**Toy quadcopter with propeller guards**

**Who it is for**
- Teenagers and adults learning to fly at home and in the garden. They hit walls, land hard and wear out parts.

**Targets**
- 100,000 a year.
- Ready to fly, it fits a space of 620 x 620 x 150 mm.
- Flying mass without camera: 350 g at most.
- Hover for 9 minutes on a charge at 44 W, without camera.
- Payload 50 g. Full thrust at least 1.3 times the weight with that payload.
- In level flight, a flat wall met from any side touches the craft before a propeller.
- No breakage from a bump or a landing at 1 m/s.
- At dusk the pilot can see where it is and which way it points.

**Must work with**
- Our 7.4 V, 1,200 mAh pack: 61 x 34 x 17.6 mm, 62 g, leads at one end, XT30 plug.
- Our clip-on camera: a flat foot 29 mm wide, 32.5 mm long and 1 mm thick at its edges, and a four-pin 1.25 mm connector. It needs 40 mm of clear height below its mount.
- Our 2.4 GHz handset.

**Use and safety**
- Dry, calm air, 5 to 35 °C.
- EN IEC 62115: the battery is reached only with a tool, and the fastener stays with the craft.
- The off switch also cuts the motors.
- Owners replace propellers, guards, legs and motors with a small screwdriver and no soldering.

**How we make things**
- We are a toy maker that moulds its own plastics.
- Our moulds take at most two side-moving cores.
- Soldering happens at the electronics bench, never on the final assembly line.

The designer's answer:

**What nine minutes at 44 W demands**

At 7.4 V, 44 W is 6 A. Nine minutes take 0.9 Ah, or 75% of the pack, so the rotors must be efficient. Ideal hover power is inversely proportional to propeller diameter. A 100 mm propeller needs about twice the power of a 194 mm one and would empty the same charge in under five minutes. I choose 194 mm.

Rotors 165 mm from the centre stand 233 mm apart, which leaves 39 mm between the blade tips. With guards and ribs the span is 554 mm. The height to the caps is 80.5 + 44.5 + 5 = 130 mm.

My mass budget is 280 g, or 330 g with payload. I estimate 550 g of thrust from four rotors at 4,800 rpm. Each then takes 20 mN m, or 0.020 x 503 = 10 W. Ideal power for 1.35 N over this disc is 5.9 W, so the estimate asks for a credible 59% efficiency.

**Small motors need a gear**

A flat-sided brushed motor, 12 x 10 mm, gives about 3.7 mN m at full load. Driving the propeller directly would take more than five times that. Brushless motors could drive directly and run cooler, but each needs a three-phase driver. A brushed motor needs one transistor.

One spur stage of 12 and 70 teeth gives 5.83 to 1. At 4,800 rpm the motor turns at 28,000 rpm, below its rated 33,000, which it reaches only unloaded, so its speed at 3.7 mN m has to be measured. Module 0.4 puts the centres 16.4 mm apart. Tooth force is 20 / 14 = 1.4 N, or about 3.6 MPa at the root of a 2.5 mm face (1.43 / (2.5 x 0.4 x 0.4)). Cool acetal takes some 20 MPa in fatigue, but the brass pinion brings the motor's heat, so the teeth have to be tested hot.

In hover with payload, torque is 20 x (323 + 50) / 550 = 13.6 mN m. That is above the 11 mN m I rate as continuous and well below the 20 mN m peak. The main board must therefore count each motor's heat from its current and land the craft in time. A 10.5 g motor heats through in a few minutes, so a flight with a camera may last no longer, which has to be tested. Even without payload, hover takes 20 x 323 / 550 = 11.7 mN m, slightly above the continuous rating, so 21 g must come off (11 x 550 / 20 = 302 g) or a stronger motor go in, and that flight needs the same test.

**One piece holds the mesh**

Bearings could sit one in each body shell, but then the seam's error would tilt the shaft, and the motor would heat ABS. Instead a carrier holds both bearings and the motor. I estimate that the can rises 65 to 105 K in hover, so the carrier is 30% glass-filled nylon, with its sleeve open along the can's flats for air. On a 35 °C day the can may reach 140 °C. That is too hot for an ABS hood, and under a plain one the can would stand open to fingers at the sides. The hood is therefore of the same nylon, and six bars hang from its roof round the can, with gaps of about 3 mm at most. They close about a third of the opening, so cooling has to be tested with them. The bars hang within 1 mm of the can, so how hot they and the hood get to the touch has to be tested too. The hatch's ABS edge is 1.5 mm from the can and must be cut back or shielded.

The two 3 x 6 x 2.5 mm bearings stand 26 mm apart. A side blow at blade height loads the upper one with about 1.6 times its force. Thrust pulls the wheel's hub against the lower bearing; at rest the propeller stem stands on the upper one. End float is 0.15 + 0.10 = 0.25 mm.

**A body of two crosses**

Separate arms would put a loaded joint and a wiring joint at each root. Two ABS shells, each with all four arms, close into hollow beams 19.5 mm deep with the wires inside. Thrust bends an arm at its narrowest by only 1.35 x 70 = 95 N mm, so handling matters more. Walls are 1 mm. At this volume one mould for each shell is sensible. Both are gated inside, which keeps marks off the painted faces.

The pack lies under the centre in a bay 71.5 x 36 x 18 mm, pressed against a foam pad. The main board stands above it on four silicone dampers, away from motor vibration.

**Keeping walls off the blades**

A full ring round each propeller would have three times the arc. With four corners, each guard must cover only 45 degrees to either side of its arm; mine cover 60. Toward a wall at 45 degrees the guard reaches (85.5 + 70.4) / √2 = 110 mm from the rotor's axis, and the blade reaches 97 mm.

The guard lies about 30 mm below the blade tips, so a guard pushed inward passes under the blades, but the propeller stays open from above. A curved rib under each arm passes through a notch in the guard and backs it up. It also traps the lamp's lens. Guards, ribs and legs are polypropylene, which bends before it cracks.

**Battery door and camera**

The door hooks in at the front on two tabs. One M2 screw closes it into a brass insert, and a clip keeps the screw in the door. A cradle in the door holds the mated XT30 pair.

Four hooks under the cradle take the camera's foot up to two stops, and a sprung tongue closes behind it. Lifting the 0.9 mm barb strains the 1 mm tongue by about 1.5 x 1 x 0.9 / 10.6² = 1.2%, about ABS's limit for frequent use, so the tongue must be longer or pass a cycling test. Below the hooks there is 80.5 - 33.2 = 47.3 mm of height.

**Leads that only plug in**

Battery and motor leads are soldered to the main board at the bench. Each motor has a pigtail and a two-pin plug in its arm, with a spare turn of lead behind it. Lamps, switch and camera lead use keyed sockets. The slide switch is too small for 14 A, so it drives two transistors in the pack's return, which part the motors and everything else.

**Building and repairing it**

1. Fit the insert, switch, pad, lamp boards, chin and main board to the lower shell.
2. Lay in the four finished drives and plug them in.
3. Close the upper shell with 24 screws from below. Twelve of them also clamp the carriers.
4. Snap in the gear covers, then add hoods, guards, ribs with lenses, legs, propellers and caps.
5. Fit the pack and door.

Propellers, guards and legs come off from outside, a guard only after its rib, whose barb holds it down. For a motor, the rib also comes off first because it covers the hood's screw. With the hood off and the blades turned across the arm, the motor lifts out and its plug follows through the hatch.

**Check against the brief**

The model that follows still lacks changes I call for, which hold up its release: lighter moulded parts, the count of motor heat, a hatch clear of the can and a second lamp colour.

- Volume: moulded and bought parts suit 100,000 a year; not costed.
- Size: met, 554 x 554 x 130 mm.
- Mass: not shown. Adding up the parts gives an estimate of 323 g, which is 43 g over my budget and only 8% under 350 g, so a finished craft must be weighed.
- Hover: missed by my estimate, and to be tested. The 44 W point, 3,600 rpm, lifts 550 x (3,600 / 4,800)² = 309 g. At 323 g hover takes about 47 W, and the same 0.9 Ah lasts 8.5 minutes. At least 14 g must come off the moulded parts, or 21 g for the motors. Thinner walls would cost strength in a bump, so which of them can give it has to be worked out together with the bump tests.
- Payload and thrust: 550 / 330 = 1.67, or 1.47 at the heavier estimate. Both pass 1.3 if the motors hold 4,800 rpm, but thrust and the flight time with a camera are to be tested.
- Wall in level flight: met, by 13 mm at the worst angle. Beyond about 20 degrees of lean the blade touches first.
- Bumps and landings at 1 m/s: to be tested, and the weakest point. The energy is 0.5 x 0.373 x 1² = 0.187 J. I estimate that a guard yields from 6 N and a rib's tip from 4 N, so a square hit may leave a bend. At 4 N the stop takes 0.187 / 4 = 47 mm, so the tip's travel before it breaks must be worked out, and the rib thickened if it is less than that.
- Visibility: four arm lamps and one nose lamp; missed for direction, otherwise to be tested. From behind, the nose lamp is hidden and the rest look alike, so the rear pair needs another colour.
- Pack and camera: met, with 47.3 mm under the mount. Handset range is to be tested.
- 5 to 35 °C: to be tested. The can's 140 °C must also be held against the motor's limit. Motors should cool between packs, above all with a camera.
- Battery access and off switch: met.
- Repairs: met for propellers, guards and legs. Drawing the motor's plug through the hatch is to be tested.
- Mould cores: met; the carrier and the cap use two each.
- Soldering: met, all at the bench.

I also accept 63 screws as the price of repair, but not an open gear that can pick up hair and carpet fibres: a polypropylene cover closes each one from below, for 2.6 g in all. Four hooks snap it into the shell. Each bends by 0.3 mm, a strain of 1.5 x 0.8 x 0.3 / 3.5² = 2.9%, and polypropylene accepts about 5%. The cover also lies across the main way out for the motor's cooling air, so it has ten slots in its side, below the teeth, and cooling has to be tested with the cover on too.

design.py (build123d, millimetres) builds the pieces and their assembly, and ends with product, the parts list, where each made piece names the folder of its shop programs. Its other words: bodies: what moves as one, the first standing still; joins: how the copies of a body hold; joints: a tree, each at 0 in the pose drawn; holds_by: the pair that keeps a setting, or hand, or load; stops: copies that meet at the end of a range; couples: gears, screws, belts and cables; cables: drawn only; order: each copy with the way it comes from, and how far; show: about six seconds of the product at work; limbs: a latch, tab or flap that bends as part of its piece; yearly: how many are made in a year; spec: the ratings, loads, sizes and flows of such a product; drives: what moves each axis; tools: tool points with their payload; balances: it walks, flies, swims or balances. Part 1 of 3:

FILE: design.py
"""Toy quadcopter with four geared brushed motors, propeller guards and lamp ribs.

Heights count from the seam of the two shells. The shells, chin and door have X toward the nose and Y to the left.
What sits on an arm has X along that arm: from the craft's centre, or from the rotor's axis for the drive and guard.
"""
import math
from collections import namedtuple
from functools import cache

from build123d import *


# Layout
ARM = 165  # centre to each rotor
SEAM = 80.5  # above the floor
HEADING = 225
ARM_ANGLES = (45, 135, 225, 315)  # front left, rear left, rear right, front right
BLADE_ANGLES = (204, 265, 354, 200)  # from each arm
WALL = 1
DRAFT = 1
CORE_DRAFT = 0.6
PLAY = 0.1
LEAD_IN = 0.3
GRIP = 0.06  # by which a pocket is tight on what is pressed into it

# Self-tapping screws 1.7 and their bosses
SCREW_D = 1.7
PILOT_D = 1.35
CLEAR_D = 1.9
RECESS_D = 3.6
BOSS_D = 3.8
TOWER_D = 5.4
BOSS_SPLIT = -1  # where the bosses of the two shells meet
HEAD_SEAT = -2.2
ARM_PILOT, POD_PILOT, HOOD_PILOT = 10.4, 6.5, 4.6  # floors of the pilot holes

# Arms: five outlines from the floor to the deck, as half widths at stations along the arm
FLOOR, BILGE, CREASE, DECK = -7.5, -4.6, 8, 12
LEVELS = (FLOOR, BILGE, 0, CREASE, DECK)
WAIST = (18.4, 21, 22, 19.4, 13)
ARM_ROWS = {
    34: (9.6, 13, 14.4, 12, 3.4),
    48: (7.2, 10.7, 12.1, 10, 2.3),
    66: (6, 9.6, 10.9, 8.9, 2.2),
    95: (5.2, 8.7, 10, 8.1, 2.2),
    114: (5.4, 8.8, 10.1, 8.2, 2.6),
    130: (6.8, 10, 11.3, 9.2, 5.6),
    144: (10.8, 13.4, 14.6, 11.9, 9.4),
}
POD_CENTRE = 167
POD_RADII = (16.9, 18.7, 19.5, 16.2, 12.7)
POD_BLEND = 20  # degrees past the pod's widest point
COLLAR_CENTRE, COLLAR_R, COLLAR_TOP, COLLAR_DRAFT = 166.5, 12, 18, 2
COLLAR_END, COLLAR_NECK, COLLAR_BLEND, COLLAR_EDGE = 146, 8.7, 14, 0.6
DIMPLE_R, DIMPLE_D, DIMPLE_DEPTH = 8.6, 1, 0.3
DIMPLE_ANGLES = (0, 32, -32, 64, -64, 96, -96, 126, -126)
HATCH = ((137.2, 4.6), (140, 6.5), (156, 6.5), (162, 5.6))  # opening for the drive
HATCH_R = 5.6
SPINES = ((28, 105, 1.7, 1), (104, 136.2, 3.3, 2.2))  # from, to, width, height
SPINE_BEADS, BEAD_D, BEAD_H = (52, 101), 2.4, 1.3

# Stations under an arm
GEAR_WINDOW_D = 30.5
POD_SCREWS = ((17.5, 0), (-15, 11), (-15, -11))  # from the rotor's axis
CARRIER_PEGS, PEG_D, PEG_SLOT_L = ((-19.5, 8), (-19.5, -8)), 1.8, 2.2  # one in a hole and one in a slot
ARM_SCREWS, HOOD_SCREW, RIB_SCREWS = (48, 86, 114), 139.2, (101, 143.4)
LAMP_AT, LAMP_HOLE_D = 125, 5
WIRE_RIBS = (66, 95)
WIRE_Y, WIRE_NOTCH, NOTCH_FLOOR = 4.5, 3.2, -2.5
MOTOR_PLUG_AT, LEDGES, LEDGE_TOP = (123.2, 6.3), (118.6, 125.4), -2.5  # the motor's plug lies on two ledges beside the lamp board
RIB_T, EAR_W, EAR_INSET, EAR_TOP = 1, 2.2, 2.7, 1.6

# Head: a faceted plan under a dome of rows (x, crest, drop at DOME_SPAN to the side)
HEAD_PLAN = ((73.5, 0), (64, 17.5), (44, 25.2), (30, 29), (2, 27.6), (-20, 23.4), (-35, 18), (-40.8, 11))
HEAD_LEAN = 3
DOME_SPAN = 25
DOME_ROWS = ((-45, 6.5, 17), (-30, 21, 19), (-15, 27.2, 18.5), (0, 29.6, 13.5), (15, 29.2, 8.5), (30, 27.4, 6), (45, 25, 5.5), (60, 23, 5.5), (75, 21, 5.5))
EAVE = ((24, 26.4, 18.6), (-0.1, 0.86, 0.5))  # bevel along each side
NOSE_RIM = ((44, 13), (62, 17.5), (80, 18))  # the head's lower edge ahead of the arms
PANEL = 0.9
BROW_PANEL = ((43.5, 0), (53.5, 9), (54.5, 30), (45, 30), (28, 4.4), (12, 4.4), (8, 0))
BACK_PANEL = ((6, 0), (10.5, 6.4), (27, 6.4), (31, 12), (3, 12.6), (-5, 14.4), (-11, 18), (-16, 30), (-50, 30), (-50, 0))
CHEEK_PANEL = ((-5.5, 17), (-14, 17), (-14, 32), (8.5, 32))
CREST_AT, CREST_RECESS = -26, (15, 5)
RELIEF = 0.4
NOSE_PLATE = ((42, 0), (52, 8.4), (80, 8.4))
EYELID = ((23.7, 13.5), (12.7, 13.5), (18.5, 21.5), (7, 25), (14, 25.5), (22.8, 21.5), (19.6, 16.6), (23.8, 16.6), (27.5, 22.5), (21, 25.6), (26, 26), (30.6, 22.5))
BROW_BEAD, BEAD_W = ((28, 4.8), (43.4, 24.6)), 2.2
RIVETS = ((49, 0), (6, 22), (6, -22))
RIVET_D = 2
SHOULDER = ((15, 23, 20), (28, 14.4, 20.4), (33.5, 10.4, 12.8))  # arch over each rear arm: station, half width, top
SHOULDER_FOOT = 6
STUB_TOP, STUB_FOOT, DRILL_POINT = 29.3, 2, 118  # what the drill leaves of the sprues, under the crest and on the bay's roof

# Chin: planes as (point, outward normal)
CHIN_EDGE = ((33.6, -25), (33.6, -7.7), (34.9, -7.6), (37.9, -5.9), (40.2, -4), (41.7, -2), (42.4, -PLAY))  # against the bay and the arms
CHIN_FACETS = (((57.7, 0, 0), (1, 0.52, -0.84)), ((44, 25.2, 0), (0.385, 1, 0.056)), ((44, 25, 0), (0.05, 1, -0.31)), ((33.5, 0, -19), (0.25, 0, -1)))
GRILLE_Z, GRILLE_Y, GRILLE_H, GRILLE_DEPTH = (9.4, 6.6, 3.8), (3.5, 18), 0.9, 0.3
JAW_GROOVE = (15.4, -10.6, -16.4)  # y, from, to
EYE_Z, EYE_SEAT, EYE_D = 7.8, 58.6, 3  # seat of a 3 mm LED
CHIN_SCREWS = ((28, 6.5), (28, -6.5))
TONGUE_Z, TONGUE_W = 4.4, 18

# Battery bay and door
BAY_FRONT, BAY_REAR, BAY_W = 32, -39.5, 36
BELLY = -19
BAY_WALL, SPRUE_D = 1.4, 3
ROOF_VENTS, ROOF_VENT = (-20, 16), (18, 20)  # over the pack
BATTERY = (61, 34, 17.6)  # largest sizes of a 2S 1200 mAh pack
TAB_COVER_Y, TAB_COVER, TAB_COVER_Z = -4.5, (5.8, 9.8), (9.6, 15.6)  # on the pack
BATTERY_X, PACK_RIBS, PACK_STOP = -2.2, (-20, 18), 11
PACK_PAD, PACK_PAD_R, PACK_PAD_Z = (30, 13, 5), 3, -9  # foam on the bay's front wall, which the pack squeezes by a quarter
FEED_AT, FEED_HOLE, FEED_SLOT = (-36.1, 5.8), (5.6, 10.8), (1.9, 4.1)  # the battery lead's grommet in the roof; the XT30 passes its hole
DOOR_FRONT, DOOR_SCREW = BAY_FRONT - 0.4, -43.6
DOOR_SCREW_D, DOOR_CLEAR_D, DOOR_EAR_W, DOOR_EAR_H = 2, 2.3, 7, 5  # M2
DOOR_SCREW_L, DOOR_THREAD_L, DOOR_WAIST_D = 8, 3, 1.5  # captive: the thread draws back into the ear and stops on a clip
E_CLIP, E_CLIP_Z, E_CLIP_SLOT = (4, 0.4), -22.8, (4.3, 1)  # DIN 6799 1.5
INSERT, INSERT_BOSS_D, INSERT_BOSS_TOP = (3, 4), 6, -12.6  # heat-set insert M2x4
DOOR_TABS, TAB_W, TAB_Z = (10, -10), 6, -17.8
TAB_ROOT, TAB_REACH = 1.3, 1.7
CRADLE_X, CRADLE_L, CRADLE_W, CRADLE_Z, CRADLE_DRAFT = 2, 41, 34, -31, 2
TROUGH, TROUGH_Z = ((-40.3, 10.4), (-14, 15)), -28.6  # takes the battery's leads under the pack into the cradle
BATTERY_PLUG_AT, PLUG_RAILS, PLUG_RAIL = (0.7, 9.2), 4.6, (16, 1)  # the mated pair lies loose in the cradle, on two rails
CLIP_PITCH, CLIP = (29.2, 31), (9, 1.5, 2.2)
CLIP_LIP, CLIP_STOP = 1.4, 1.2
CATCH_ROOT, CATCH_W, CATCH_SLIT, CATCH_SWING = -3.5, 10, 1, 5  # a sprung tongue in the cradle's floor
CATCH_BARB = ((-13, 0), (-13.9, -0.9), (-14.1, -0.9), (-15.6, 0))  # 30 degrees on and 45 off, for 6 and 10 N
HOLSTER_AT, CAMERA_PLUG, CAMERA_PLUG_Z = (24, -21.2), (6.8, 3.2, 7), -9  # JST 1.25 four-pin plug
HOLSTER_Z, HOLSTER_TAPER = -13.5, 2  # the plug wedges in it
LEAD_HOLE_AT, LEAD_HOLE, GROMMET_SLOT = (56, 2.4), (7.2, 3.6), (4.8, 1.2)  # in the front right arm
SWITCH_AT, SWITCH, SWITCH_TRAVEL, KNOB, SWITCH_PITCH = 58, (8.6, 3.7, 3.6), 2, 1.5, 2.5  # SS12D00 in the rear left arm
SWITCH_Z, SWITCH_PIN_L, SWITCH_KEEPER, KEEPER_PITCH = FLOOR + WALL, 2.5, (1.2, 3.2), 8

# Keyed two-pin cable connectors
Connector = namedtuple("Connector", "width height pitch socket plug nose shroud sleeve_d sleeve_l")
XT30 = Connector(10.2, 5.2, 5, 10.5, 5.1, 4.5, 0.7, 3.2, 4)
BT20 = Connector(6.2, 3.2, 3, 6.2, 4, 3.6, 0.5, 2.2, 2.5)

# Boards
VOLTS, MOTOR_AMPS = 7.4, 3.5
BOARD, BOARD_CORNER = (53, 41, 1.2), 4
BOARD_HOLES = (44, 32)
BOARD_HOLE_D = 2
DAMPER_BORE, DAMPER_WAIST, DAMPER_D, DAMPER_FLANGE, DAMPER_SQUEEZE = 3.4, 4.6, 6.2, 1.5, 0.4
POST_TOP, SCREW_WASHER = 5.8, (5.5, 0.5)
BOARD_Z = POST_TOP + DAMPER_FLANGE
PAD_Z = BOARD_Z + BOARD[2]
SPIGOT_TOP = PAD_Z + DAMPER_FLANGE - DAMPER_SQUEEZE
SMALL_BOARD_T = 0.8
LAMP_BOARD, LAMP_BOARD_X, LAMP_BOARD_Z = (18, 8.6), 1.6, -1.6
LAMP_SCREW, LAMP_PEG = 7.6, -5
LAMP_PADS = ((-3.6, 2.9), (-3.6, -2.9))
MOTOR_BOARD_END, TAB_HOLE_D, PIGTAIL_PADS = -3.1, 1.3, ((-1.5, 3.3), (-1.5, -3.3))
MOTOR_PADS = ((12, 18.2), (16.2, 18.2))  # for the front left arm, mirrored for the others
BATTERY_PADS = ((-23.6, 5.2), (-23.6, 0.8))
HEADER_PITCH, HEADER_END, HEADER_DEPTH, HEADER_H, HEADER_ROW, HEADER_WALL, PLUG_OUT = 1.25, 1.5, 3.2, 4.2, 0.45, 0.45, 1.5  # Molex PicoBlade 53047 and 51021
LIGHT_SOCKET = (23, 10)  # for the front left arm, mirrored for the others
SWITCH_SOCKET, EYE_SOCKET, CAMERA_SOCKET = (2, 17.6), (23, 4.6), (0, -17.6)
ANTENNA_PAD = (16, -0.4)
ANTENNA_D, ANTENNA_L, ANTENNA_BEND = 0.7, 31, 5  # a quarter wave of 2.4 GHz

# Drive, from the rotor's axis
MODULE, PINION_TEETH, GEAR_TEETH = 0.4, 12, 70
SHIFT, BACKLASH, PRESSURE_ANGLE = 0.3, 0.05, 20
MOTOR_X = -MODULE * (PINION_TEETH + GEAR_TEETH) / 2
MOTOR_D, MOTOR_FLATS, MOTOR_L, MOTOR_BOSS = 12, 10, 24.2, (4.5, 0.8)
MOTOR_TABS = ((1.2, 3.3), (1.2, -3.3))
MOTOR_SHAFT_D, PINION_BORE, PINION_LEAD = 2.02, 2, 0.2  # the motor is ordered with a splined 2 mm shaft
PINION_Z, PINION_L = -5.4, 4.5
GEAR_Z, GEAR_FACE, GEAR_WEB, GEAR_RIM_R = -4.7, 2.5, 1, 12.4
GEAR_HOLES, GEAR_HOLE_R, GEAR_HOLE_D = 6, 8, 4.2
GEAR_HUB_D, GEAR_BORE = 6, 2.92  # tight on the shaft's knurl
SHAFT_D, SHAFT_Z, SHAFT_L, SHAFT_CHAMFER, KNURL_L = 2.99, -6.8, 45, 0.3, 5  # a sliding fit in the bearings
FLAT_Y, FLAT_Z = 1.1, 31  # drives the propeller and lines up the cross holes
BEARING, RACE, BEARING_GRIP = (3, 6, 2.5), (4.4, 4.5), 0.04  # MR63
THRUST_D, END_FLOAT = 4, 0.15
PLATE_T, PLATE_HUB_D, PLATE_ARM_W, PLATE_EAR_D = 1.5, 12, 4.6, 5.2
PLATE_PLAN = ((0, 4.6), (-9, 5.2), (-13.5, 9.4), (-16, 12), (-21.4, 9.8), (-23.2, 5), (-23.7, 2))
MOTOR_Z = BOSS_SPLIT + PLATE_T
MOTOR_TOP = MOTOR_Z + MOTOR_L + MOTOR_BOSS[1]
BEARING_Z = (BOSS_SPLIT, 25)
MAST_D, MAST_BORE, MAST_TOP = 8.2, 4.7, 27.2
FLUTE_ANGLE, FLUTE_H, FLUTE_TOP = 50, 0.6, 24.2  # three ribs up the mast
SLEEVE_TOP, SLEEVE_WALL = 19, 1.4
SLEEVE_BAND, SLEEVE_GAP, PINION_HOLE_D = 4, 9.6, 6.4  # above the band the can's flats stand open to the downwash
CRUSH_RIB, CRUSH, CRUSH_ANGLE, CRUSH_TOP = 0.6, 0.1, 28, 13
BRACE = ((-2.1, 0), (-2.6, 27), (-3.9, 28.8), (-4.9, 28.8), (-11.4, 19), (-11.4, 0))
BRACE_WINDOW = ((-4.4, 6), (-4.4, 23.4), (-5.4, 23.4), (-8.8, 18.2), (-8.8, 6))
BRACE_Y = 3.3
GUSSET = ((4, 0), (15.2, 0), (15.2, 2), (4, 10))  # from the mast to the outer screw
ARMATURE = (7.6, 17)

# Gear cover, a dish under the pod
COVER_D, COVER_T, COVER_SLOTS, COVER_SLOT = 31.4, 0.8, 10, (7, 2.4)  # each slot's width and height
COVER_HOOKS, COVER_HOOK, COVER_BARB = (54, 126, 234, 306), (0.8, 2.4), (0.4, 0.8)  # angles; thickness and width; reach and height

# Motor hood
HOOD_PLAN = ((136.8, 6.1), (142, 8.5))
HOOD_TOP, HOOD_BELT, HOOD_LEDGE = 31.2, 18.3, 0.35
HOOD_SLOPE = ((137.2, 22.9), (145.9, HOOD_TOP))
HOOD_MOUTH = ((145.9, 10), (145.9, HOOD_BELT), (150.8, HOOD_TOP - WALL), (162, HOOD_TOP - WALL), (162, 10))
HOOD_LEAN, HOOD_PEAK = 4.5, (149.4, 7.1)
HOOD_VENTS = ((141.6, 1.5, 6.8), (143, 4.3, 3.4))  # x, y, length
VENT_W = 1.3
HOOD_DIMPLE_X = 147.4
MOTOR_STOP_D, MOTOR_LIFT = 1.6, 0.4  # a pin under the dimple keeps the motor down in its mesh
HOOD_BARS, HOOD_BAR_R, HOOD_BAR = (15, 50, 85), 6.4, (0.9, 1.2)  # a comb round the can keeps fingers off it

# Propeller: rows of (radius, leading y, leading z, trailing y, trailing z, thickness)
STEM_D, STEM_Z, HUB_D, HUB_Z, HUB_TOP = 6.4, 27.6, 14.4, 37, 44.5
HUB_WAIST = 41
HUB_BORE, HUB_FLOOR, STEM_BORE = 11.7, 38.3, 2.96
SOCKET_D, SOCKET_TOP, HUB_SPRUE = 5.4, 39.4, (2, 47.4)  # over the blind bore, and what is left of the sprue
CROSS_Z, CROSS_D, CROSS_CLEAR, CROSS_PILOT, CROSS_SEAT, CROSS_RECESS = 33.7, 1.4, 1.5, 1.1, 2.9, 3
PROP_R = 97
BLADE_ROWS = (
    (3, 4, 43, -2.8, 38.4, 2.8), (15, 7.2, 44.7, -2.2, 38.4, 2), (27, 10.3, 46, -3, 39, 1.5), (39, 11.8, 46.5, -5.4, 39.9, 1.2), (51, 12.3, 46.8, -7.4, 40.9, 1.1),
    (63, 11.9, 46.8, -8.5, 41.8, 1), (75, 10.7, 46.7, -8.6, 42.6, 0.9), (87, 8.5, 46.5, -7.6, 43.5, 0.85), (99, 5, 46.2, -5.6, 44.4, 0.8),
)
BLADE_EDGE, CAMBER = 0.8, 0.04
BLADE_TIP = ((88, 9.5), (95, 3), (PROP_R, -7))
CAP_H = 5
CAP_SPIGOT, HOOK_W, HOOK_T, HOOK_BARB, HOOK_NOSE = 1.5, 2.4, 0.95, 0.4, 1.2
HOOK_LEDGE, HOOK_WINDOW, HOOK_POINT = 38.5, (4.3, 6.3), 0.5  # in the hub's floor
GUIDE_R, GUIDE_Z, GUIDE_MOUTH = 4.6, (39.2, 42.8), 7.2  # four teeth in the hub turn the cap's hooks into the windows

# Guard, from the rotor's axis
GUARD_Z, GUARD_H, GUARD_WEB = 12, 2.6, 1.2
GUARD_R, GUARD_RIM, GUARD_OUT = 103.4, 2.6, 111
GUARD_TIP, GUARD_TIP_W, GUARD_TIP_ANGLE = (49.5, 86.8), 2, 62
BAND_END = ((79, 68.4), (85.5, 70.4))
STRUT_FOOT, STRUT_ANGLE, STRUT_L, STRUT_W, STRUT_RIB = (10.8, 11.8), 32.6, 88.5, 4.2, 2
STRUT_RIB_START, GUARD_PAD_W, MARK_R = 8, 12, 108.4
FOOT_L, FOOT_W, FOOT_Z = 4.6, 5.2, 7
HAUNCH_Z, HAUNCH_L = 9.4, 36  # under each strut's root
GUARD_NOTCH = (107.1, 6.2)  # floor and width, round the rib
GUARD_LIP, GUARD_LIP_H = 0.9, 2
GUARD_MARKS, RIM_MARKS, RIM_MARK_D = (9, 22, 35), ((102.8, 42), (101.2, 57.5)), 1.4
STRUT_MARKS = (22, 52, 76)
MARK_D, MARK_H = 2.4, 0.2

# Rib and lens, as outlines in the arm's middle plane
RIB_NECK = ((146.8, -14.5), (149, -18.6), (154, -20), (161, -20.8), (167, -23), (171.5, -27), (175.5, -31.4), (182, -33.3))
RIB_BACK = ((182, -33.3), (195, -32.3), (208, -30), (222, -25.5), (238, -17.5), (251, -8), (262, 4.2), (268.3, 13.4), (272.6, 24.5), (275.3, 36))
RIB_BELLY = (
    (96, FLOOR), (102, -12.8), (112, -17.8), (122, -21.4), (133, -24.3), (140, -23.9), (147.5, -23.5), (154, -25), (159, -28.6), (162, -33.4), (163.5, -37.6),
    (165.8, -40.2), (170, -41.1), (181, -41.1), (196, -39.4), (211, -36), (225, -31.2), (239, -23.8), (251.5, -14.5), (262.5, -2.6), (271.8, 10.6),
)
RIB_BARB = ((272, 13.4), (275.8, 13.4), (277.2, 36))
RIB_HALF, RIB_AT, RIB_LEAN, RIB_TAPER = 3.2, (180, -33), 0.012, 0.011
RIB_WALL, NECK_WALL, NECK_FLOOR, NECK_POCKET, KEEL_POCKET = 0.85, 2.1, 3.2, (147.6, 166), (167, 175)
RIB_POCKETS = ((104.4, 140), (176, 188), (189, 201), (202, 214), (215, 227), (228, 239), (240, 247.5))
RIB_WINDOWS = ((250, 255), (257.5, 262), (264.2, 268.2))
RIB_TIP_HOLLOW = ((268.6, 15.2), (274.6, 15.2), (276.2, 38), (268, 38))
RIB_SEAT = -8.7
LENS_SIDE = ((138.7, FLOOR), (131.8, -19), (118, -16), (104, FLOOR))
LENS_HALF, LENS_LEAN, LENS_WALL, LENS_BEVEL, LENS_STEP_H = 5.2, 0.05, 1.05, 0.9, 0.4
LENS_STEP = ((133.5, -6), (123, -20), (145, -20), (145, -6))
LENS_KEEL = (120, 129, 5.4, 1.3)  # from, to, width, depth

# Legs: root (x, y, direction), then back and belly outlines from the root
FRONT_LEG_AT, REAR_LEG_AT = (4.8, 25.2, 12.4), (-5.3, 24.6, 156.5)
TENON_X, TENON_L, TENON_TOP, TENON_WALL, LEG_SEAT, LEG_PILOT = 2.4, 12, -1.5, 1.4, -4.1, 4.5  # the screw is at the tenon's inner end
LEG_HALF, LEG_LEAN, LEG_TAPER = 3.12, 0.012, 0.0115
LEG_WALL, LEG_ROOF = 0.9, 1.5
THROAT, FRONT_FLARE, REAR_FLARE = 0.9, 0.014, 0.028  # half width of the channel at the root, and its gain toward the foot
FRONT_LEG_BACK = ((8.5, -9.2), (23.6, -19.8), (55, -42.4), (77.2, -73.5), (79, -SEAM))
FRONT_LEG_BELLY = ((2.5, -18.5), (17.6, -30.4), (27, -37), (44.8, -47), (62.8, -70.5), (65.4, -SEAM))
FRONT_LEG_STEP = ((24, -36), (27, -31), (35, -35.6), (53.4, -47.6), (70, -68), (73.8, -SEAM))
REAR_LEG_BACK = ((8.5, -9), (41.5, -41.8), (72.6, -72), (75.4, -SEAM))
REAR_LEG_BELLY = ((2.5, -17), (26.4, -40.1), (55.4, -67.4), (63, -SEAM))
LEG_STEP, STEP_START, LEG_EDGE = 0.4, 12, 0.5

# Ways of the wires, along an arm
BATTERY_WIRE, MOTOR_WIRE, LAMP_WIRE = 1.8, 1.4, 0.7  # over the insulation of 20, 24 and 30 AWG
WIRE_Z = NOTCH_FLOOR + 1.2
IN_NOTCHES = ((40, 3.6), (54, -0.6), *((x, WIRE_Z) for x in WIRE_RIBS))  # station and height
SPARE_TURN_AT = (104.4, -1)  # a turn of slack in the motor's leads, by which their socket draws out through the hatch
SPARE_TURN = ((-1, 0.3), (2.6, 0.3), (3.8, 0), (3.4, 0), (1.8, 0))  # height and climb at each quarter
MOTOR_BEND, HOOD_BEND, HOOD_BEND_X = 4.2, 5, 146  # off the main board, and down behind the can on each side of the hood's post
PIGTAIL_WAYS = (((141, 3.7, 16), (140.4, 4.4, 8), (136.4, 5.9, 1)), ((141, -3.7, 16), (140.4, -3.9, 11.4), (137.8, -3, 7.4), (135.6, 0.6, 5.2), (133.4, 4.6, 3)))  # the near and the far lead
LAMP_WAY = ((28.8, 6, 13.4), (35, 3.8, 7.6))  # over the board's screw
SWITCH_WAY = ((22, -0.6, 16.2), (34, 0.2, 8.8), (46, -3, 6.6))
RIBBON_PITCH = 1.15
LEAD_BEND, LEAD_PITCH = 5.6, 2.2  # of the battery's leads
PACK_LEAD_Y = -7  # their middle in the cradle
CAMERA_WAY = (  # the ribbon's middle, and the way that it spreads
    ((27, -2, 16.2), (0, 0.5, -0.8)), ((42, 2.6, 7), (0, 0.8, 0)), ((52, 4.2, 3), (0.8, 0.4, 0.8)), ((*LEAD_HOLE_AT, FLOOR + 2), (1, 0, 0)),
    ((*LEAD_HOLE_AT, FLOOR - 1), (1, 0, 0)), ((51, 13, -18), (1, 0, 0)), ((51.5, 18, -28), (1, 0, 0)), ((48, 18, -36.5), (0.6, -0.6, 0)), ((42.5, 14.5, -39.4), (0, -1, 0)),
    ((36.5, 8.5, -37), (0.4, -0.9, 0)), ((32.6, 3, -27), (0.7, -0.7, 0)),
)


def slope(degrees):
    return math.tan(math.radians(degrees))


def polar(radius, degrees):
    return Vector(radius * math.cos(math.radians(degrees)), radius * math.sin(math.radians(degrees)))


def both_sides(half):
    """A whole outline from its half on the +Y side."""
    return [*half, *((x, -y) for x, y in reversed(half) if y)]


def level(z):
    return Plane.XY.offset(z)


class Round(BasePartObject):
    """A boss or core pin along Z: d across at tip, and wider toward root by its draft."""

    def __init__(self, d, tip, root, draft=0, mode=Mode.ADD):
        base = Plane((0, 0, tip), x_dir=(1, 0, 0), z_dir=(0, 0, root - tip))
        length = abs(root - tip)
        solid = Solid.make_cone(d / 2, d / 2 + length * slope(draft), length, base) if draft else Solid.make_cylinder(d / 2, length, base)
        super().__init__(Part([solid]), mode=mode)


class Block(BasePartObject):
    """A rib or pocket along Z: length by width at tip, and larger toward root by its draft."""

    def __init__(self, length, width, tip, root, draft=0, mode=Mode.ADD):
        grown = 2 * abs(root - tip) * slope(draft)
        ends = [Wire.make_rect(length, width, level(tip)), Wire.make_rect(length + grown, width + grown, level(root))]
        super().__init__(Part([Solid.make_loft(ends, ruled=True)]), mode=mode)


class Pilot(Round):
    """The cored hole in which a screw cuts its thread, from its floor to its mouth."""

    def __init__(self, floor, mouth):
        super().__init__(PILOT_D - abs(mouth - floor) * slope(CORE_DRAFT), floor, mouth, CORE_DRAFT, Mode.SUBTRACT)


def across(outline, half=40):
    """An outline in the XZ plane, drawn out to both sides."""
    with BuildPart() as prism:
        with BuildSketch(Plane.XZ):
            Polygon(*outline, align=None)
        extrude(amount=half, both=True)
    return prism.part


def facetted(facets, inset=0, size=700):
    """The solid behind planes (point, outward normal) and their mirror images across XZ."""
    with BuildPart() as solid:
        Box(size, size, size)
        for (x, y, z), (a, b, c) in facets:
            for side in (1, -1) if b else (1,):
                split(bisect_by=Plane((x, side * y, z), z_dir=(a, side * b, c)).offset(-inset), keep=Keep.BOTTOM)
    return solid.part


ARMS = [Rot(0, 0, angle) for angle in ARM_ANGLES]
PODS = [arm * Pos(ARM, 0, 0) for arm in ARMS]
LEG_PLACES = [Pos(x, side * y, 0) * Rot(0, 0, side * angle) for x, y, angle in (FRONT_LEG_AT, REAR_LEG_AT) for side in (1, -1)]
STRUTS = [Pos(STRUT_FOOT[0], side * STRUT_FOOT[1], 0) * Rot(0, 0, side * STRUT_ANGLE) for side in (1, -1)]
SWITCH_PLACE = ARMS[1] * Pos(SWITCH_AT, 0, 0)
CORNERS = ((1, 1), (-1, 1), (-1, -1), (1, -1))  # in the order of the arms
SIDES = [x * y for x, y in CORNERS]  # of each arm, along which its motor's leads run
LIGHT_SOCKETS = [(x * LIGHT_SOCKET[0], y * LIGHT_SOCKET[1]) for x, y in CORNERS]
BOARD_SCREWS = [(x * BOARD_HOLES[0] / 2, y * BOARD_HOLES[1] / 2) for x, y in CORNERS]


def on_arms(*stations):
    return [arm * Pos(x, 0, 0) for arm in ARMS for x in stations]


def on_pods(spots):
    return [pod * Pos(x, y, 0) for pod in PODS for x, y in spots]


SHELL_SCREWS = on_arms(*ARM_SCREWS) + on_pods(POD_SCREWS)
GUARD_SCREWS = [pod * strut for pod in PODS for strut in STRUTS]


# Outer bodies. With an inset each gives the room inside its wall.
def arm_side(k, inset):
    """Points along one side of an arm on outline k, from the waist to the pod."""
    points = [Vector(WAIST[k], WAIST[k]), *(Vector(x, row[k]) for x, row in ARM_ROWS.items()), Vector(POD_CENTRE, 0) + polar(POD_RADII[k], 90 + POD_BLEND)]
    normals = [polar(1, 45), *(Vector(a.Y - b.Y, b.X - a.X).normalized() for a, b in zip(points, points[2:])), polar(1, 90 + POD_BLEND)]
    return [point - normal * inset for point, normal in zip(points, normals)]


def cross_outline(k, inset=0, lift=0):
    side, seam = arm_side(k, inset), arm_side(2, 0)
    run = [0]
    for a, b in zip(seam, seam[1:]):
        run.append(run[-1] + (b - a).length)
    flank = Edge.make_spline(
        [*reversed(side), *(Vector(p.Y, p.X) for p in side[1:])],
        tangents=[-polar(1, POD_BLEND), polar(1, 90 - POD_BLEND)],
        parameters=[run[-1] - s for s in reversed(run)] + [run[-1] + s for s in run[1:]],
        scale=False,
    )
    pod = Edge.make_three_point_arc((side[-1].X, -side[-1].Y), (POD_CENTRE + POD_RADII[k] - inset, 0), side[-1])
    return Wire([edge.rotate(Axis.Z, angle).translate((0, 0, LEVELS[k] + lift)) for angle in ARM_ANGLES for edge in (pod, flank)])


@cache
def upper_cross(inset=0):
    return Solid.make_loft([cross_outline(2, inset), cross_outline(3, 0.8 * inset, -0.75 * inset), cross_outline(4, 0.3 * inset, -inset)], ruled=True)


@cache
def lower_cross(inset=0):
    return Solid.make_loft([cross_outline(0, 0.35 * inset, inset), cross_outline(1, 0.85 * inset, 0.55 * inset), cross_outline(2, inset)])


@cache
def dome(inset=0):
    sections, reach = [], 1.3
    for i, (x, crest, drop) in enumerate(DOME_ROWS):
        before, after = DOME_ROWS[max(i - 1, 0)], DOME_ROWS[min(i + 1, len(DOME_ROWS) - 1)]
        fall = (after[1] - before[1]) / (after[0] - before[0])
        top = crest - inset * math.hypot(1, fall)
        sag = (top - crest + drop + inset * math.hypot(1, fall, 2 * drop / DOME_SPAN)) * reach**2
        y = reach * DOME_SPAN
        arch = Edge.make_bezier((x, y, top - sag), (x, 0, top + sag), (x, -y, top - sag))
        sections.append(Wire([arch, *Wire.make_polygon([(x, -y, top - sag), (x, -y, -30), (x, y, -30), (x, y, top - sag)], close=False).edges()]))
    return Solid.make_loft(sections)


def head_facets():
    sides = [((*a, 0), (b[1] - a[1], a[0] - b[0], math.dist(a, b) * slope(HEAD_LEAN))) for a, b in zip(HEAD_PLAN, HEAD_PLAN[1:])]
    return [*sides, EAVE, ((HEAD_PLAN[-1][0], 0, 0), (-1, 0, slope(HEAD_LEAN)))]


def head_reliefs():
    """The nose plate and the eyelids, which stand on the dome, and the beads along the brow."""
    with BuildPart() as low:
        with BuildSketch():
            Polygon(*EYELID, align=None)
            mirror(about=Plane.XZ)
            Polygon(*both_sides(NOSE_PLATE), align=None)
        extrude(amount=40, dir=(0, 0, 1))
        add(dome(-RELIEF), mode=Mode.INTERSECT)
    with BuildPart() as beads:
        with BuildSketch():
            for side in (1, -1):
                start, end = (Vector(x, side * y) for x, y in BROW_BEAD)
                SlotCenterPoint((start + end) / 2, end, BEAD_W)
        extrude(amount=40, dir=(0, 0, 1))
        add(dome(-PANEL - RELIEF), mode=Mode.INTERSECT)
    return [low.part, beads.part]


@cache
def head(inset=0):
    with BuildPart() as body:
        with BuildSketch():
            for panel in (BROW_PANEL, BACK_PANEL):
                Polygon(*both_sides(panel), align=None)
            Polygon(*CHEEK_PANEL, align=None)
            Polygon(*((x, -y) for x, y in reversed(CHEEK_PANEL)), align=None)
            with Locations((CREST_AT, 0)):
                SlotOverall(*CREST_RECESS, mode=Mode.SUBTRACT)
            if inset:
                offset(amount=-inset, kind=Kind.INTERSECTION)
            else:
                with Locations(*RIVETS):
                    Circle(RIVET_D / 2)
        extrude(amount=40, dir=(0, 0, 1))
        add(dome(inset - PANEL), mode=Mode.INTERSECT)
        add(dome(inset))
        if not inset:
            add(head_reliefs())
        add(facetted(head_facets(), inset), mode=Mode.INTERSECT)
        split(bisect_by=Plane.XY, keep=Keep.TOP)
    return body.part


@cache
def shoulder(inset=0):
    arches = []
    for i, (x, half, top) in enumerate(SHOULDER):
        x -= inset * (0, 0.4, 0.9)[i]
        left, right = (x, half - inset, SHOULDER_FOOT - inset), (x, inset - half, SHOULDER_FOOT - inset)
        arches.append(Wire([Edge.make_spline([left, (x, 0, top - inset), right], [(0, -0.25, 1), (0, -0.25, -1)]), Edge.make_line(right, left)]))
    return Solid.make_loft(arches, ruled=True)


@cache
def collar(inset=0):
    with BuildPart() as body:
        with BuildSketch(level(DECK - 2 * inset)) as plan:
            with Locations((COLLAR_CENTRE, 0)):
                Circle(COLLAR_R - inset)
                Rectangle(COLLAR_CENTRE - COLLAR_END - inset, 2 * (COLLAR_NECK - inset), align=(Align.MAX, Align.CENTER))
            fillet(plan.vertices().filter_by(lambda v: COLLAR_END + 5 < v.X < COLLAR_CENTRE), COLLAR_BLEND + inset)
        extrude(amount=COLLAR_TOP - DECK + inset, taper=COLLAR_DRAFT)
        if not inset:
            fillet(body.edges().group_by(Axis.Z)[-1].filter_by(lambda edge: edge.center().X > COLLAR_END + 1), COLLAR_EDGE)
    return body.part


@cache
def upper_body(inset=0):
    with BuildPart() as body:
        add(upper_cross(inset))
        add(head(inset))
        with Locations(*ARMS[1:3]):
            add(shoulder(inset))
        with Locations(*ARMS):
            add(collar(inset))
    return body.part


def under_nose(lift=0):
    """The room that the chin takes under the head."""
    rim = [(x, z + lift) for x, z in NOSE_RIM]
    with BuildPart() as room:
        add(across([(rim[0][0], -30), *rim, (rim[-1][0], -30)]))
        add(facetted(head_facets(), -0.3), mode=Mode.INTERSECT)
    return room.part


def guard_foot(grow, sink, top):
    """The foot of a guard's strut; grown, its pocket in the pod."""
    with BuildPart() as foot:
        for z, more in ((FOOT_Z - sink, grow), (top, grow + 0.1)):
            with BuildSketch(level(z)):
                Circle(FOOT_W / 2 + more)
                Rectangle(FOOT_L + more, FOOT_W + 2 * more, align=(Align.MIN, Align.CENTER))
        loft(ruled=True)
    return foot.part


def sprue_stub(point, root):
    """The foot of a sprue that is drilled away down to point."""
    out = math.copysign(1, point - root)
    rim = point + out * SPRUE_D / 2 / slope(DRILL_POINT / 2)
    with BuildPart() as stub:
        Round(SPRUE_D, rim, root, DRAFT)
        Round(0.1, point + out * 0.03, rim + out * PLAY, DRILL_POINT / 2, Mode.SUBTRACT)
    return stub.part


@cache
def make_upper_shell():
    with BuildPart() as fittings:
        with Locations(*on_arms(*ARM_SCREWS)):
            Round(BOSS_D, BOSS_SPLIT, DECK, CORE_DRAFT)
        with Locations(*on_pods(POD_SCREWS)):
            Round(BOSS_D, MOTOR_Z, DECK, CORE_DRAFT)
        with Locations(*GUARD_SCREWS):
            Round(BOSS_D, MOTOR_Z + 0.5, FOOT_Z, DRAFT)
            add(guard_foot(WALL + 0.2, WALL, DECK))
        with Locations(SWITCH_PLACE), GridLocations(KEEPER_PITCH, 0, 2, 1):  # keep the switch down
            Block(*SWITCH_KEEPER, SWITCH_Z + SWITCH[2] + PLAY, DECK, CORE_DRAFT)
        add(Block(4 * ARM, 4 * ARM, MOTOR_Z + WALL, HOOD_TOP, mode=Mode.PRIVATE) - upper_body(WALL / 2), mode=Mode.SUBTRACT)
    with BuildPart() as shell:
        add(upper_body())
        with Locations(*ARMS):
            for start, end, width, height in SPINES:
                with Locations(((start + end) / 2, 0)):
                    Block(end - start - 0.6, width - 0.4, DECK + height, DECK - 0.3, 5)
        with Locations(*on_arms(*SPINE_BEADS)):
            Round(BEAD_D, DECK + BEAD_H, DECK - 0.3, 10)
        add(upper_body(WALL), mode=Mode.SUBTRACT)
        add(under_nose(), mode=Mode.SUBTRACT)
        add(fittings.part)
        add(sprue_stub(STUB_TOP, STUB_TOP + WALL / 2))
        with BuildSketch(*(Plane(arm).offset(DECK - 2) for arm in ARMS)):
            Polygon(*both_sides([*HATCH, (ARM, HATCH_R)]), align=None)
            with Locations((ARM, 0)):
                Circle(HATCH_R)
        extrude(amount=COLLAR_TOP, dir=(0, 0, 1), mode=Mode.SUBTRACT)
        with Locations(*(place * Pos(polar(DIMPLE_R, angle)) for place in on_arms(COLLAR_CENTRE) for angle in DIMPLE_ANGLES)):
            Round(DIMPLE_D, COLLAR_TOP - DIMPLE_DEPTH, COLLAR_TOP + 1, 10, Mode.SUBTRACT)
        with Locations(*GUARD_SCREWS):
            add(guard_foot(PLAY, 0, DECK + 0.5), mode=Mode.SUBTRACT)
            Pilot(FOOT_Z, MOTOR_Z)
        with Locations(*on_arms(*ARM_SCREWS)):
            Pilot(ARM_PILOT, BOSS_SPLIT)
        with Locations(*on_pods(POD_SCREWS)):
            Pilot(POD_PILOT, MOTOR_Z)
    return shell.part


def bay(inset=0):
    """The battery box: widest at the arms' floor, from where it tapers both ways."""
    with BuildPart() as box:
        with BuildSketch(level(FLOOR + WALL / 2)) as plan:
            with Locations(((BAY_FRONT + BAY_REAR) / 2, 0)):
                RectangleRounded(BAY_FRONT - BAY_REAR + 2 * (BAY_WALL - inset), BAY_W + 2 * (BAY_WALL - inset), 2.4 - inset)
        extrude(plan.sketch, amount=-(FLOOR + WALL / 2) - inset, taper=CORE_DRAFT)
        extrude(plan.sketch, amount=BELLY - FLOOR - WALL / 2, taper=CORE_DRAFT)
    return box.part


def lower_recesses(grow=0):
    """All that is cored into the lower shell from underneath; grown, it reaches into the walls round it."""
    with BuildPart() as cores:
        with Locations(*SHELL_SCREWS, *on_arms(HOOD_SCREW)):
            Round(RECESS_D + 2 * grow, HEAD_SEAT + grow, FLOOR - 1, CORE_DRAFT)
        with Locations(*on_arms(*RIB_SCREWS)):
            Round(PILOT_D - 0.05 + 2 * grow, HEAD_SEAT + grow, FLOOR - 1, CORE_DRAFT)
        with Locations(*LEG_PLACES):
            with Locations((TENON_X, 0)):
                Block(TENON_L + 2 * (PLAY + grow), 2 * (LEG_HALF + PLAY + grow), TENON_TOP + grow, FLOOR - 1, DRAFT)
            Round(PILOT_D - 0.05 + 2 * grow, LEG_PILOT + grow, TENON_TOP, CORE_DRAFT)
        with Locations((DOOR_SCREW, 0)):
            Round(INSERT[0] + 2 * grow, INSERT_BOSS_TOP - 1.2 + grow, BELLY - 1)
        with Locations(HOLSTER_AT):
            tight = GRIP + 2 * (FLOOR - CAMERA_PLUG_Z + LEAD_IN) * slope(HOLSTER_TAPER) - 2 * grow
            Block(CAMERA_PLUG[0] - tight, CAMERA_PLUG[1] - tight, FLOOR + grow, HOLSTER_Z - 1, HOLSTER_TAPER)
    return cores.part


@cache
def make_lower_shell():
    with BuildPart() as fittings:
        with Locations(*SHELL_SCREWS, *on_arms(HOOD_SCREW)):
            Round(TOWER_D, BOSS_SPLIT, FLOOR, DRAFT)
        with Locations(*on_arms(*RIB_SCREWS)):
            Round(BOSS_D - 0.2, BOSS_SPLIT - PLAY, FLOOR, DRAFT)
        with Locations(*on_pods(CARRIER_PEGS)):
            Round(BOSS_D - 0.4, BOSS_SPLIT, FLOOR, DRAFT)
        with Locations(*on_arms(LAMP_AT + LAMP_SCREW, LAMP_AT + LAMP_PEG)):
            Round(BOSS_D - 0.2, LAMP_BOARD_Z, FLOOR, DRAFT)
        with Locations(*on_arms(*WIRE_RIBS)):
            Block(RIB_T, POD_RADII[2] * 2, -0.3, FLOOR, CORE_DRAFT)
        with Locations(*(arm * Pos(x, side * (MOTOR_PLUG_AT[1] + WALL), 0) for arm, side in zip(ARMS, SIDES) for x in LEDGES)):
            Block(RIB_T, BT20.width, LEDGE_TOP, FLOOR, CORE_DRAFT)
        with Locations(*LEG_PLACES), Locations((TENON_X, 0)):
            Block(TENON_L + 2 * (PLAY + TENON_WALL), 2 * (LEG_HALF + PLAY + TENON_WALL), TENON_TOP + TENON_WALL - PLAY, FLOOR, DRAFT)
        with Locations(SWITCH_PLACE):
            Block(SWITCH[0] + 2.3, SWITCH[1] + 2.3, SWITCH_Z + SWITCH[2] - WALL, FLOOR, DRAFT)
        add(lower_cross(WALL / 2), mode=Mode.INTERSECT)
        with Locations(*on_pods(CARRIER_PEGS)):
            Round(PEG_D - 0.2, MOTOR_Z + 0.6, BOSS_SPLIT, 2)
        with Locations(*on_arms(LAMP_AT + LAMP_PEG)):
            Round(PEG_D - 0.1, LAMP_BOARD_Z + 1.4, LAMP_BOARD_Z, 2)
        with Locations(*(arm * Pos(x, side * (ARM_ROWS[x][2] - EAR_INSET), 0) for arm in ARMS for x in WIRE_RIBS for side in (1, -1))):
            Block(RIB_T - 0.1, EAR_W, EAR_TOP, -0.5, DRAFT)  # ears that centre the upper shell
        with Locations(*LEG_PLACES):
            Round(BOSS_D, LEG_PILOT + WALL, TENON_TOP, DRAFT)
        with Locations(*BOARD_SCREWS):
            Round(TOWER_D, POST_TOP, -0.5, DRAFT)
            Round(DAMPER_BORE - PLAY, SPIGOT_TOP, POST_TOP, CORE_DRAFT)  # the screw seats on it, and so sets the damper's squeeze
        with Locations(*CHIN_SCREWS):
            Round(BOSS_D + 0.2, TONGUE_Z, -0.5, DRAFT)
        add(sprue_stub(STUB_FOOT, -0.5))
    with BuildPart() as shell:
        add(lower_cross())
        with Locations(HOLSTER_AT):
            Block(CAMERA_PLUG[0] + 2.2, CAMERA_PLUG[1] + 2.2, HOLSTER_Z, FLOOR + 0.5, DRAFT)
        add(lower_cross(WALL), mode=Mode.SUBTRACT)
        add(bay())
        with Locations((DOOR_SCREW, 0)):
            Round(INSERT_BOSS_D, BELLY, INSERT_BOSS_TOP, DRAFT)
            with Locations((INSERT_BOSS_D / 2 - 0.5, 0)):
                Block(2 * WALL, INSERT_BOSS_D - 2, BELLY, INSERT_BOSS_TOP, DRAFT)
        add(fittings.part)
        with BuildSketch(level(BELLY)):
            with Locations(((BAY_FRONT + BAY_REAR) / 2, 0)):
                RectangleRounded(BAY_FRONT - BAY_REAR + 0.4, BAY_W + 0.4, 1.2)
            with Locations(*((x, side * BAY_W / 2) for x in PACK_RIBS for side in (1, -1))):  # ribs that centre the pack
                Rectangle(1.4, BAY_W - BATTERY[1] - 0.7, mode=Mode.SUBTRACT)
            with Locations(*((BATTERY_X - BATTERY[0] / 2 - 0.7, side * BAY_W / 2) for side in (1, -1))):  # stops behind it
                Rectangle(RIB_T, PACK_STOP, mode=Mode.SUBTRACT)
        extrude(amount=-BELLY - WALL, taper=CORE_DRAFT, mode=Mode.SUBTRACT)
        with Locations(*((x, 0) for x in ROOF_VENTS)):
            Block(*ROOF_VENT, 0, -WALL, mode=Mode.SUBTRACT)
        add(lower_recesses(), mode=Mode.SUBTRACT)
        with Locations(*SHELL_SCREWS, *on_arms(HOOD_SCREW)):
            Round(CLEAR_D, 0, FLOOR, mode=Mode.SUBTRACT)
        with Locations(*PODS):
            Round(GEAR_WINDOW_D, FLOOR + 3, FLOOR - 1, mode=Mode.SUBTRACT)
        with Locations(*on_arms(LAMP_AT)):
            Round(LAMP_HOLE_D, FLOOR + 2, FLOOR - 1, mode=Mode.SUBTRACT)
        with Locations(*on_arms(LAMP_AT + LAMP_SCREW)):
            Pilot(FLOOR + WALL, LAMP_BOARD_Z)
        with Locations(*(place * Pos(0, side * WIRE_Y, 0) for place in on_arms(*WIRE_RIBS) for side in (1, -1))):
            Block(3, WIRE_NOTCH, NOTCH_FLOOR, EAR_TOP, DRAFT, Mode.SUBTRACT)
        with Locations(*BOARD_SCREWS):
            Pilot(WALL, SPIGOT_TOP)
        with Locations(*CHIN_SCREWS):
            Pilot(-0.1, TONGUE_Z)
        with Locations(FEED_AT):
            Block(*FEED_HOLE, 0, -WALL, mode=Mode.SUBTRACT)
        with Locations(SWITCH_PLACE):
            Block(SWITCH[0] + 2 * PLAY, SWITCH[1] + 2 * PLAY, SWITCH_Z, 0, DRAFT, Mode.SUBTRACT)
            Block(KNOB + SWITCH_TRAVEL + 0.6, KNOB + 0.5, FLOOR + 2, FLOOR - 1, mode=Mode.SUBTRACT)
        with Locations(ARMS[3] * Pos(*LEAD_HOLE_AT, 0)):
            Block(*LEAD_HOLE, FLOOR + 2, FLOOR - 1, mode=Mode.SUBTRACT)
        with Locations(*((BAY_FRONT + 1, y) for y in DOOR_TABS)):
            Block(3, TAB_W + 2 * PLAY, TAB_Z, TAB_Z + WALL + 0.2, mode=Mode.SUBTRACT)
    return shell.part


def chin_side():
    rim = [(x + PLAY, z - PLAY) for x, z in NOSE_RIM]
    return [*CHIN_EDGE, (rim[0][0], -PLAY), *rim, (rim[-1][0], CHIN_EDGE[0][1])]

@cache
def make_chin():
    tongue_end = CHIN_SCREWS[0][0] - 2.8
    with BuildPart() as fittings:
        with Locations(Pos(0, 0, TONGUE_Z + WALL / 2) * Rot(0, 90, 0)):
            Block(WALL - 0.08, TONGUE_W, tongue_end, HEAD_PLAN[1][0] + 2, CORE_DRAFT)
        with Locations(Pos(0, 0, EYE_Z) * Rot(0, 90, 0)):
            Round(EYE_D + 2.2, EYE_SEAT, EYE_SEAT + 10, DRAFT)
        add(facetted(CHIN_FACETS, WALL / 2), mode=Mode.INTERSECT)
    with BuildPart() as grille:
        with Locations(*((60, side * sum(GRILLE_Y) / 2, z) for z in GRILLE_Z for side in (1, -1))):
            Box(30, GRILLE_Y[1] - GRILLE_Y[0], GRILLE_H)
        with Locations(*((45, side * JAW_GROOVE[0], sum(JAW_GROOVE[1:]) / 2) for side in (1, -1))):
            Box(30, GRILLE_H, JAW_GROOVE[1] - JAW_GROOVE[2])
        add(facetted(CHIN_FACETS, GRILLE_DEPTH), mode=Mode.SUBTRACT)
    with BuildPart() as chin:
        add(across(chin_side()))
        add(facetted(CHIN_FACETS), mode=Mode.INTERSECT)
        add(facetted(CHIN_FACETS, WALL + 0.1), mode=Mode.SUBTRACT)
        add(grille.part, mode=Mode.SUBTRACT)
        add(fittings.part)
        with Locations(Pos(0, 0, EYE_Z) * Rot(0, 90, 0)):
            Round(EYE_D + PLAY, EYE_SEAT, EYE_SEAT + 12, 2, Mode.SUBTRACT)
        with Locations(*CHIN_SCREWS):
            Round(CLEAR_D, 0, 8, mode=Mode.SUBTRACT)
    return chin.part


def clip_windows():
    """Openings in the cradle's floor, over the lips of the camera's hooks. The front pair ends at the camera's stops."""
    with BuildPart() as windows:
        for end, stop in ((1, CLIP_STOP), (-1, 0)):
            with Locations((CRADLE_X + (end * CLIP_PITCH[0] - stop) / 2, 0)), GridLocations(0, CLIP_PITCH[1] - CLIP[1] - CLIP_LIP - 0.4, 1, 2):
                Block(CLIP[0] + 0.3 - stop, CLIP_LIP + 0.4, CRADLE_Z - CLIP[2] + WALL, CRADLE_Z + 2 * WALL, DRAFT)
    return windows.part


def door_hollow(inset=0):
    """The cradle, and the trough that leads into it from behind the pack."""
    with BuildPart() as hollow:
        with BuildSketch(level(BELLY - WALL / 2)):
            with Locations((CRADLE_X, 0)):
                RectangleRounded(CRADLE_L - 2 * inset, CRADLE_W - 2 * inset, 2 - inset)
        extrude(amount=CRADLE_Z + inset - BELLY + WALL / 2, taper=CRADLE_DRAFT)
        with BuildSketch(level(BELLY - WALL / 2)) as plan:
            Polygon(*both_sides([(x + inset, y - inset) for x, y in TROUGH]), align=None)
            fillet(plan.vertices(), 2 - inset)
        extrude(amount=BELLY - WALL / 2 - TROUGH_Z - inset, dir=(0, 0, -1), taper=CRADLE_DRAFT)
        if inset:
            extrude(hollow.faces().sort_by(Axis.Z)[-1], amount=WALL)
    return hollow.part


def e_clip_slot():
    """The side entry to the ear for the clip on the door's screw."""
    width, height = E_CLIP_SLOT
    with BuildPart() as slot:
        with BuildSketch(level(E_CLIP_Z)):
            with Locations((DOOR_SCREW - DOOR_EAR_W / 2, 0)):
                SlotCenterToCenter(DOOR_EAR_W, width)
        extrude(amount=height)
    return slot.part


@cache
def make_door():
    front, rear, catch_end = DOOR_FRONT, BAY_REAR - WALL, CATCH_BARB[-1][0]
    with BuildPart() as door:
        with BuildSketch(level(BELLY)):
            with Locations(((front + rear) / 2, 0)):
                RectangleRounded(front - rear, BAY_W + 2.4, 2)
        extrude(amount=-WALL)
        with BuildSketch(level(BELLY)):
            with Locations((DOOR_SCREW + 2, 0)):
                SlotCenterToCenter(4, DOOR_EAR_W)
        extrude(amount=-DOOR_EAR_H, taper=DRAFT)
        add(door_hollow())
        add(door_hollow(WALL), mode=Mode.SUBTRACT)
        with Locations((BATTERY_PLUG_AT[0] - 2, BATTERY_PLUG_AT[1])), GridLocations(0, PLUG_RAILS, 1, 2):
            Block(PLUG_RAIL[0], RIB_T, CRADLE_Z + WALL + PLUG_RAIL[1], CRADLE_Z + WALL, DRAFT)
        with Locations((CRADLE_X, 0)), GridLocations(*CLIP_PITCH, 2, 2):  # the camera's foot slides into these hooks from behind
            Block(*CLIP[:2], CRADLE_Z - CLIP[2], CRADLE_Z + 0.2, 3)
        with Locations((CRADLE_X, 0)), GridLocations(CLIP_PITCH[0], CLIP_PITCH[1] - CLIP[1] - CLIP_LIP + 0.2, 2, 2):
            Block(CLIP[0], CLIP_LIP + 0.2, CRADLE_Z - CLIP[2], CRADLE_Z - CLIP[2] + WALL, 3)
        with Locations((CRADLE_X + (CLIP_PITCH[0] + CLIP[0] - CLIP_STOP) / 2, 0)), GridLocations(0, CLIP_PITCH[1] - CLIP[1] - CLIP_LIP + 0.2, 1, 2):
            Block(CLIP_STOP, CLIP_LIP + 0.2, CRADLE_Z - CLIP[2], CRADLE_Z + 0.2, 3)  # up to these stops
        add(clip_windows(), mode=Mode.SUBTRACT)
        with BuildSketch(level(CRADLE_Z)):  # and the catch springs down behind it
            with Locations((CATCH_ROOT, 0)):
                Rectangle(CATCH_ROOT - catch_end + CATCH_SLIT, CATCH_W + 2 * CATCH_SLIT, align=(Align.MAX, Align.CENTER))
                Rectangle(CATCH_ROOT - catch_end, CATCH_W, align=(Align.MAX, Align.CENTER), mode=Mode.SUBTRACT)
        extrude(amount=WALL, mode=Mode.SUBTRACT)
        add(across([(x, CRADLE_Z + z) for x, z in CATCH_BARB], CATCH_W / 2))
        with Locations(*((front, y) for y in DOOR_TABS)):
            with Locations((-TAB_ROOT / 2, 0)):
                Block(TAB_ROOT, TAB_W, TAB_Z + WALL, BELLY)
            with Locations((TAB_REACH / 2, 0)):
                Block(TAB_REACH, TAB_W, TAB_Z + WALL, TAB_Z)
        with Locations((DOOR_SCREW, 0)):
            Round(DOOR_CLEAR_D, BELLY, BELLY - DOOR_EAR_H, mode=Mode.SUBTRACT)
        add(e_clip_slot(), mode=Mode.SUBTRACT)
    return door.part


@cache
def make_pack_pad():
    with BuildPart() as pad:
        with BuildSketch():
            RectangleRounded(*PACK_PAD[:2], PACK_PAD_R)
        extrude(amount=PACK_PAD[2])
    return pad.part


def motor_section(grow=0):
    with BuildSketch() as section:
        Circle(MOTOR_D / 2 + grow)
        Rectangle(2 * MOTOR_D, MOTOR_FLATS + 2 * grow, mode=Mode.INTERSECT)
    return section.sketch


@cache
def make_carrier():
    middle = (BEARING_Z[0] + BEARING[2] + BEARING_Z[1]) / 2
    with BuildPart() as braces:
        with GridLocations(0, 2 * BRACE_Y, 1, 2):
            Block(2 * MOTOR_D, RIB_T, BRACE[2][1], 0, CORE_DRAFT)
        add(across(BRACE), mode=Mode.INTERSECT)
        add(across(BRACE_WINDOW), mode=Mode.SUBTRACT)
    with BuildPart() as gusset:
        Block(2 * POD_SCREWS[0][0], RIB_T, GUSSET[3][1], 0, DRAFT)
        add(across(GUSSET), mode=Mode.INTERSECT)
    with BuildPart() as carrier:
        with BuildSketch(level(BOSS_SPLIT)):
            Circle(PLATE_HUB_D / 2)
            with Locations((POD_SCREWS[0][0] / 2, 0)):
                SlotCenterToCenter(POD_SCREWS[0][0], PLATE_ARM_W)
            Polygon(*both_sides(PLATE_PLAN), align=None)
            with Locations(*POD_SCREWS[1:]):
                Circle(PLATE_EAR_D / 2)
            with Locations(*POD_SCREWS):
                Circle(CLEAR_D / 2, mode=Mode.SUBTRACT)
            with Locations(CARRIER_PEGS[0]):
                Circle(PEG_D / 2, mode=Mode.SUBTRACT)
            with Locations(CARRIER_PEGS[1]):
                SlotOverall(PEG_SLOT_L, PEG_D, rotation=90, mode=Mode.SUBTRACT)
        extrude(amount=PLATE_T)
        Round(MAST_D, MAST_TOP, MOTOR_Z, DRAFT)
        with PolarLocations(MAST_D / 2, 3, -FLUTE_ANGLE, 3 * FLUTE_ANGLE):
            Block(FLUTE_H * 2, RIB_T, FLUTE_TOP, MOTOR_Z, CORE_DRAFT)
        add(braces.part)
        add(gusset.part)
        with BuildSketch(level(MOTOR_Z)):
            with Locations((MOTOR_X, 0)):
                add(motor_section(SLEEVE_WALL))
        extrude(amount=SLEEVE_TOP - MOTOR_Z, taper=DRAFT)
        with BuildSketch(level(MOTOR_Z)):  # the can's foot fills the seat all round, which sets the mesh
            with Locations((MOTOR_X, 0)):
                add(motor_section())
        extrude(amount=SLEEVE_TOP, taper=-DRAFT, mode=Mode.SUBTRACT)
        with Locations((MOTOR_X, 0)):
            for angle in (-CRUSH_ANGLE, 0, CRUSH_ANGLE):  # straight ribs that grip it and keep it upright
                with PolarLocations((MOTOR_D - CRUSH + CRUSH_RIB) / 2, 2, angle):
                    Block(CRUSH_RIB, CRUSH_RIB, CRUSH_TOP, MOTOR_Z)
            Block(SLEEVE_GAP, 2 * MOTOR_D, SLEEVE_BAND, SLEEVE_TOP + 1, CORE_DRAFT, Mode.SUBTRACT)
            Round(PINION_HOLE_D, MOTOR_Z, BOSS_SPLIT, mode=Mode.SUBTRACT)
        for z, end in zip(BEARING_Z, (BOSS_SPLIT, MAST_TOP)):
            Round(BEARING[1] - BEARING_GRIP, z, z + BEARING[2], mode=Mode.SUBTRACT)
            Round(MAST_BORE, middle, end, DRAFT, Mode.SUBTRACT)
            Round(BEARING[1] - BEARING_GRIP, end + math.copysign(LEAD_IN, middle - end), end, 45, Mode.SUBTRACT)
    return carrier.part


def hood_body(inset=0):
    (x0, y0), (x1, y1) = HOOD_PLAN
    (xa, za), (xb, zb) = HOOD_SLOPE
    lean = slope(HOOD_LEAN)
    walls = (((x0, 0, DECK), (-1, 0, slope(2 * DRAFT))), ((x0, y0, DECK), (y0 - y1, x1 - x0, 3 * lean)), ((x1, y1, DECK), (0, 1, lean)))
    roof = (((xa, 0, za), (za - zb, 0, xb - xa)), ((xb, 0, zb), (0, 0, 1)))
    return facetted((*walls, *roof), inset)


def hood_vents():
    (xa, za), (xb, zb) = HOOD_SLOPE
    with BuildPart() as vents:
        with BuildSketch(level(DECK)):
            for x, y, length in HOOD_VENTS:
                with Locations((x, y), (x, -y)):
                    SlotOverall(length, VENT_W)
        extrude(amount=30)
        split(bisect_by=Plane((xa, 0, za), z_dir=(za - zb, 0, xb - xa)).offset(-WALL - 0.3), keep=Keep.TOP)
    return vents.part
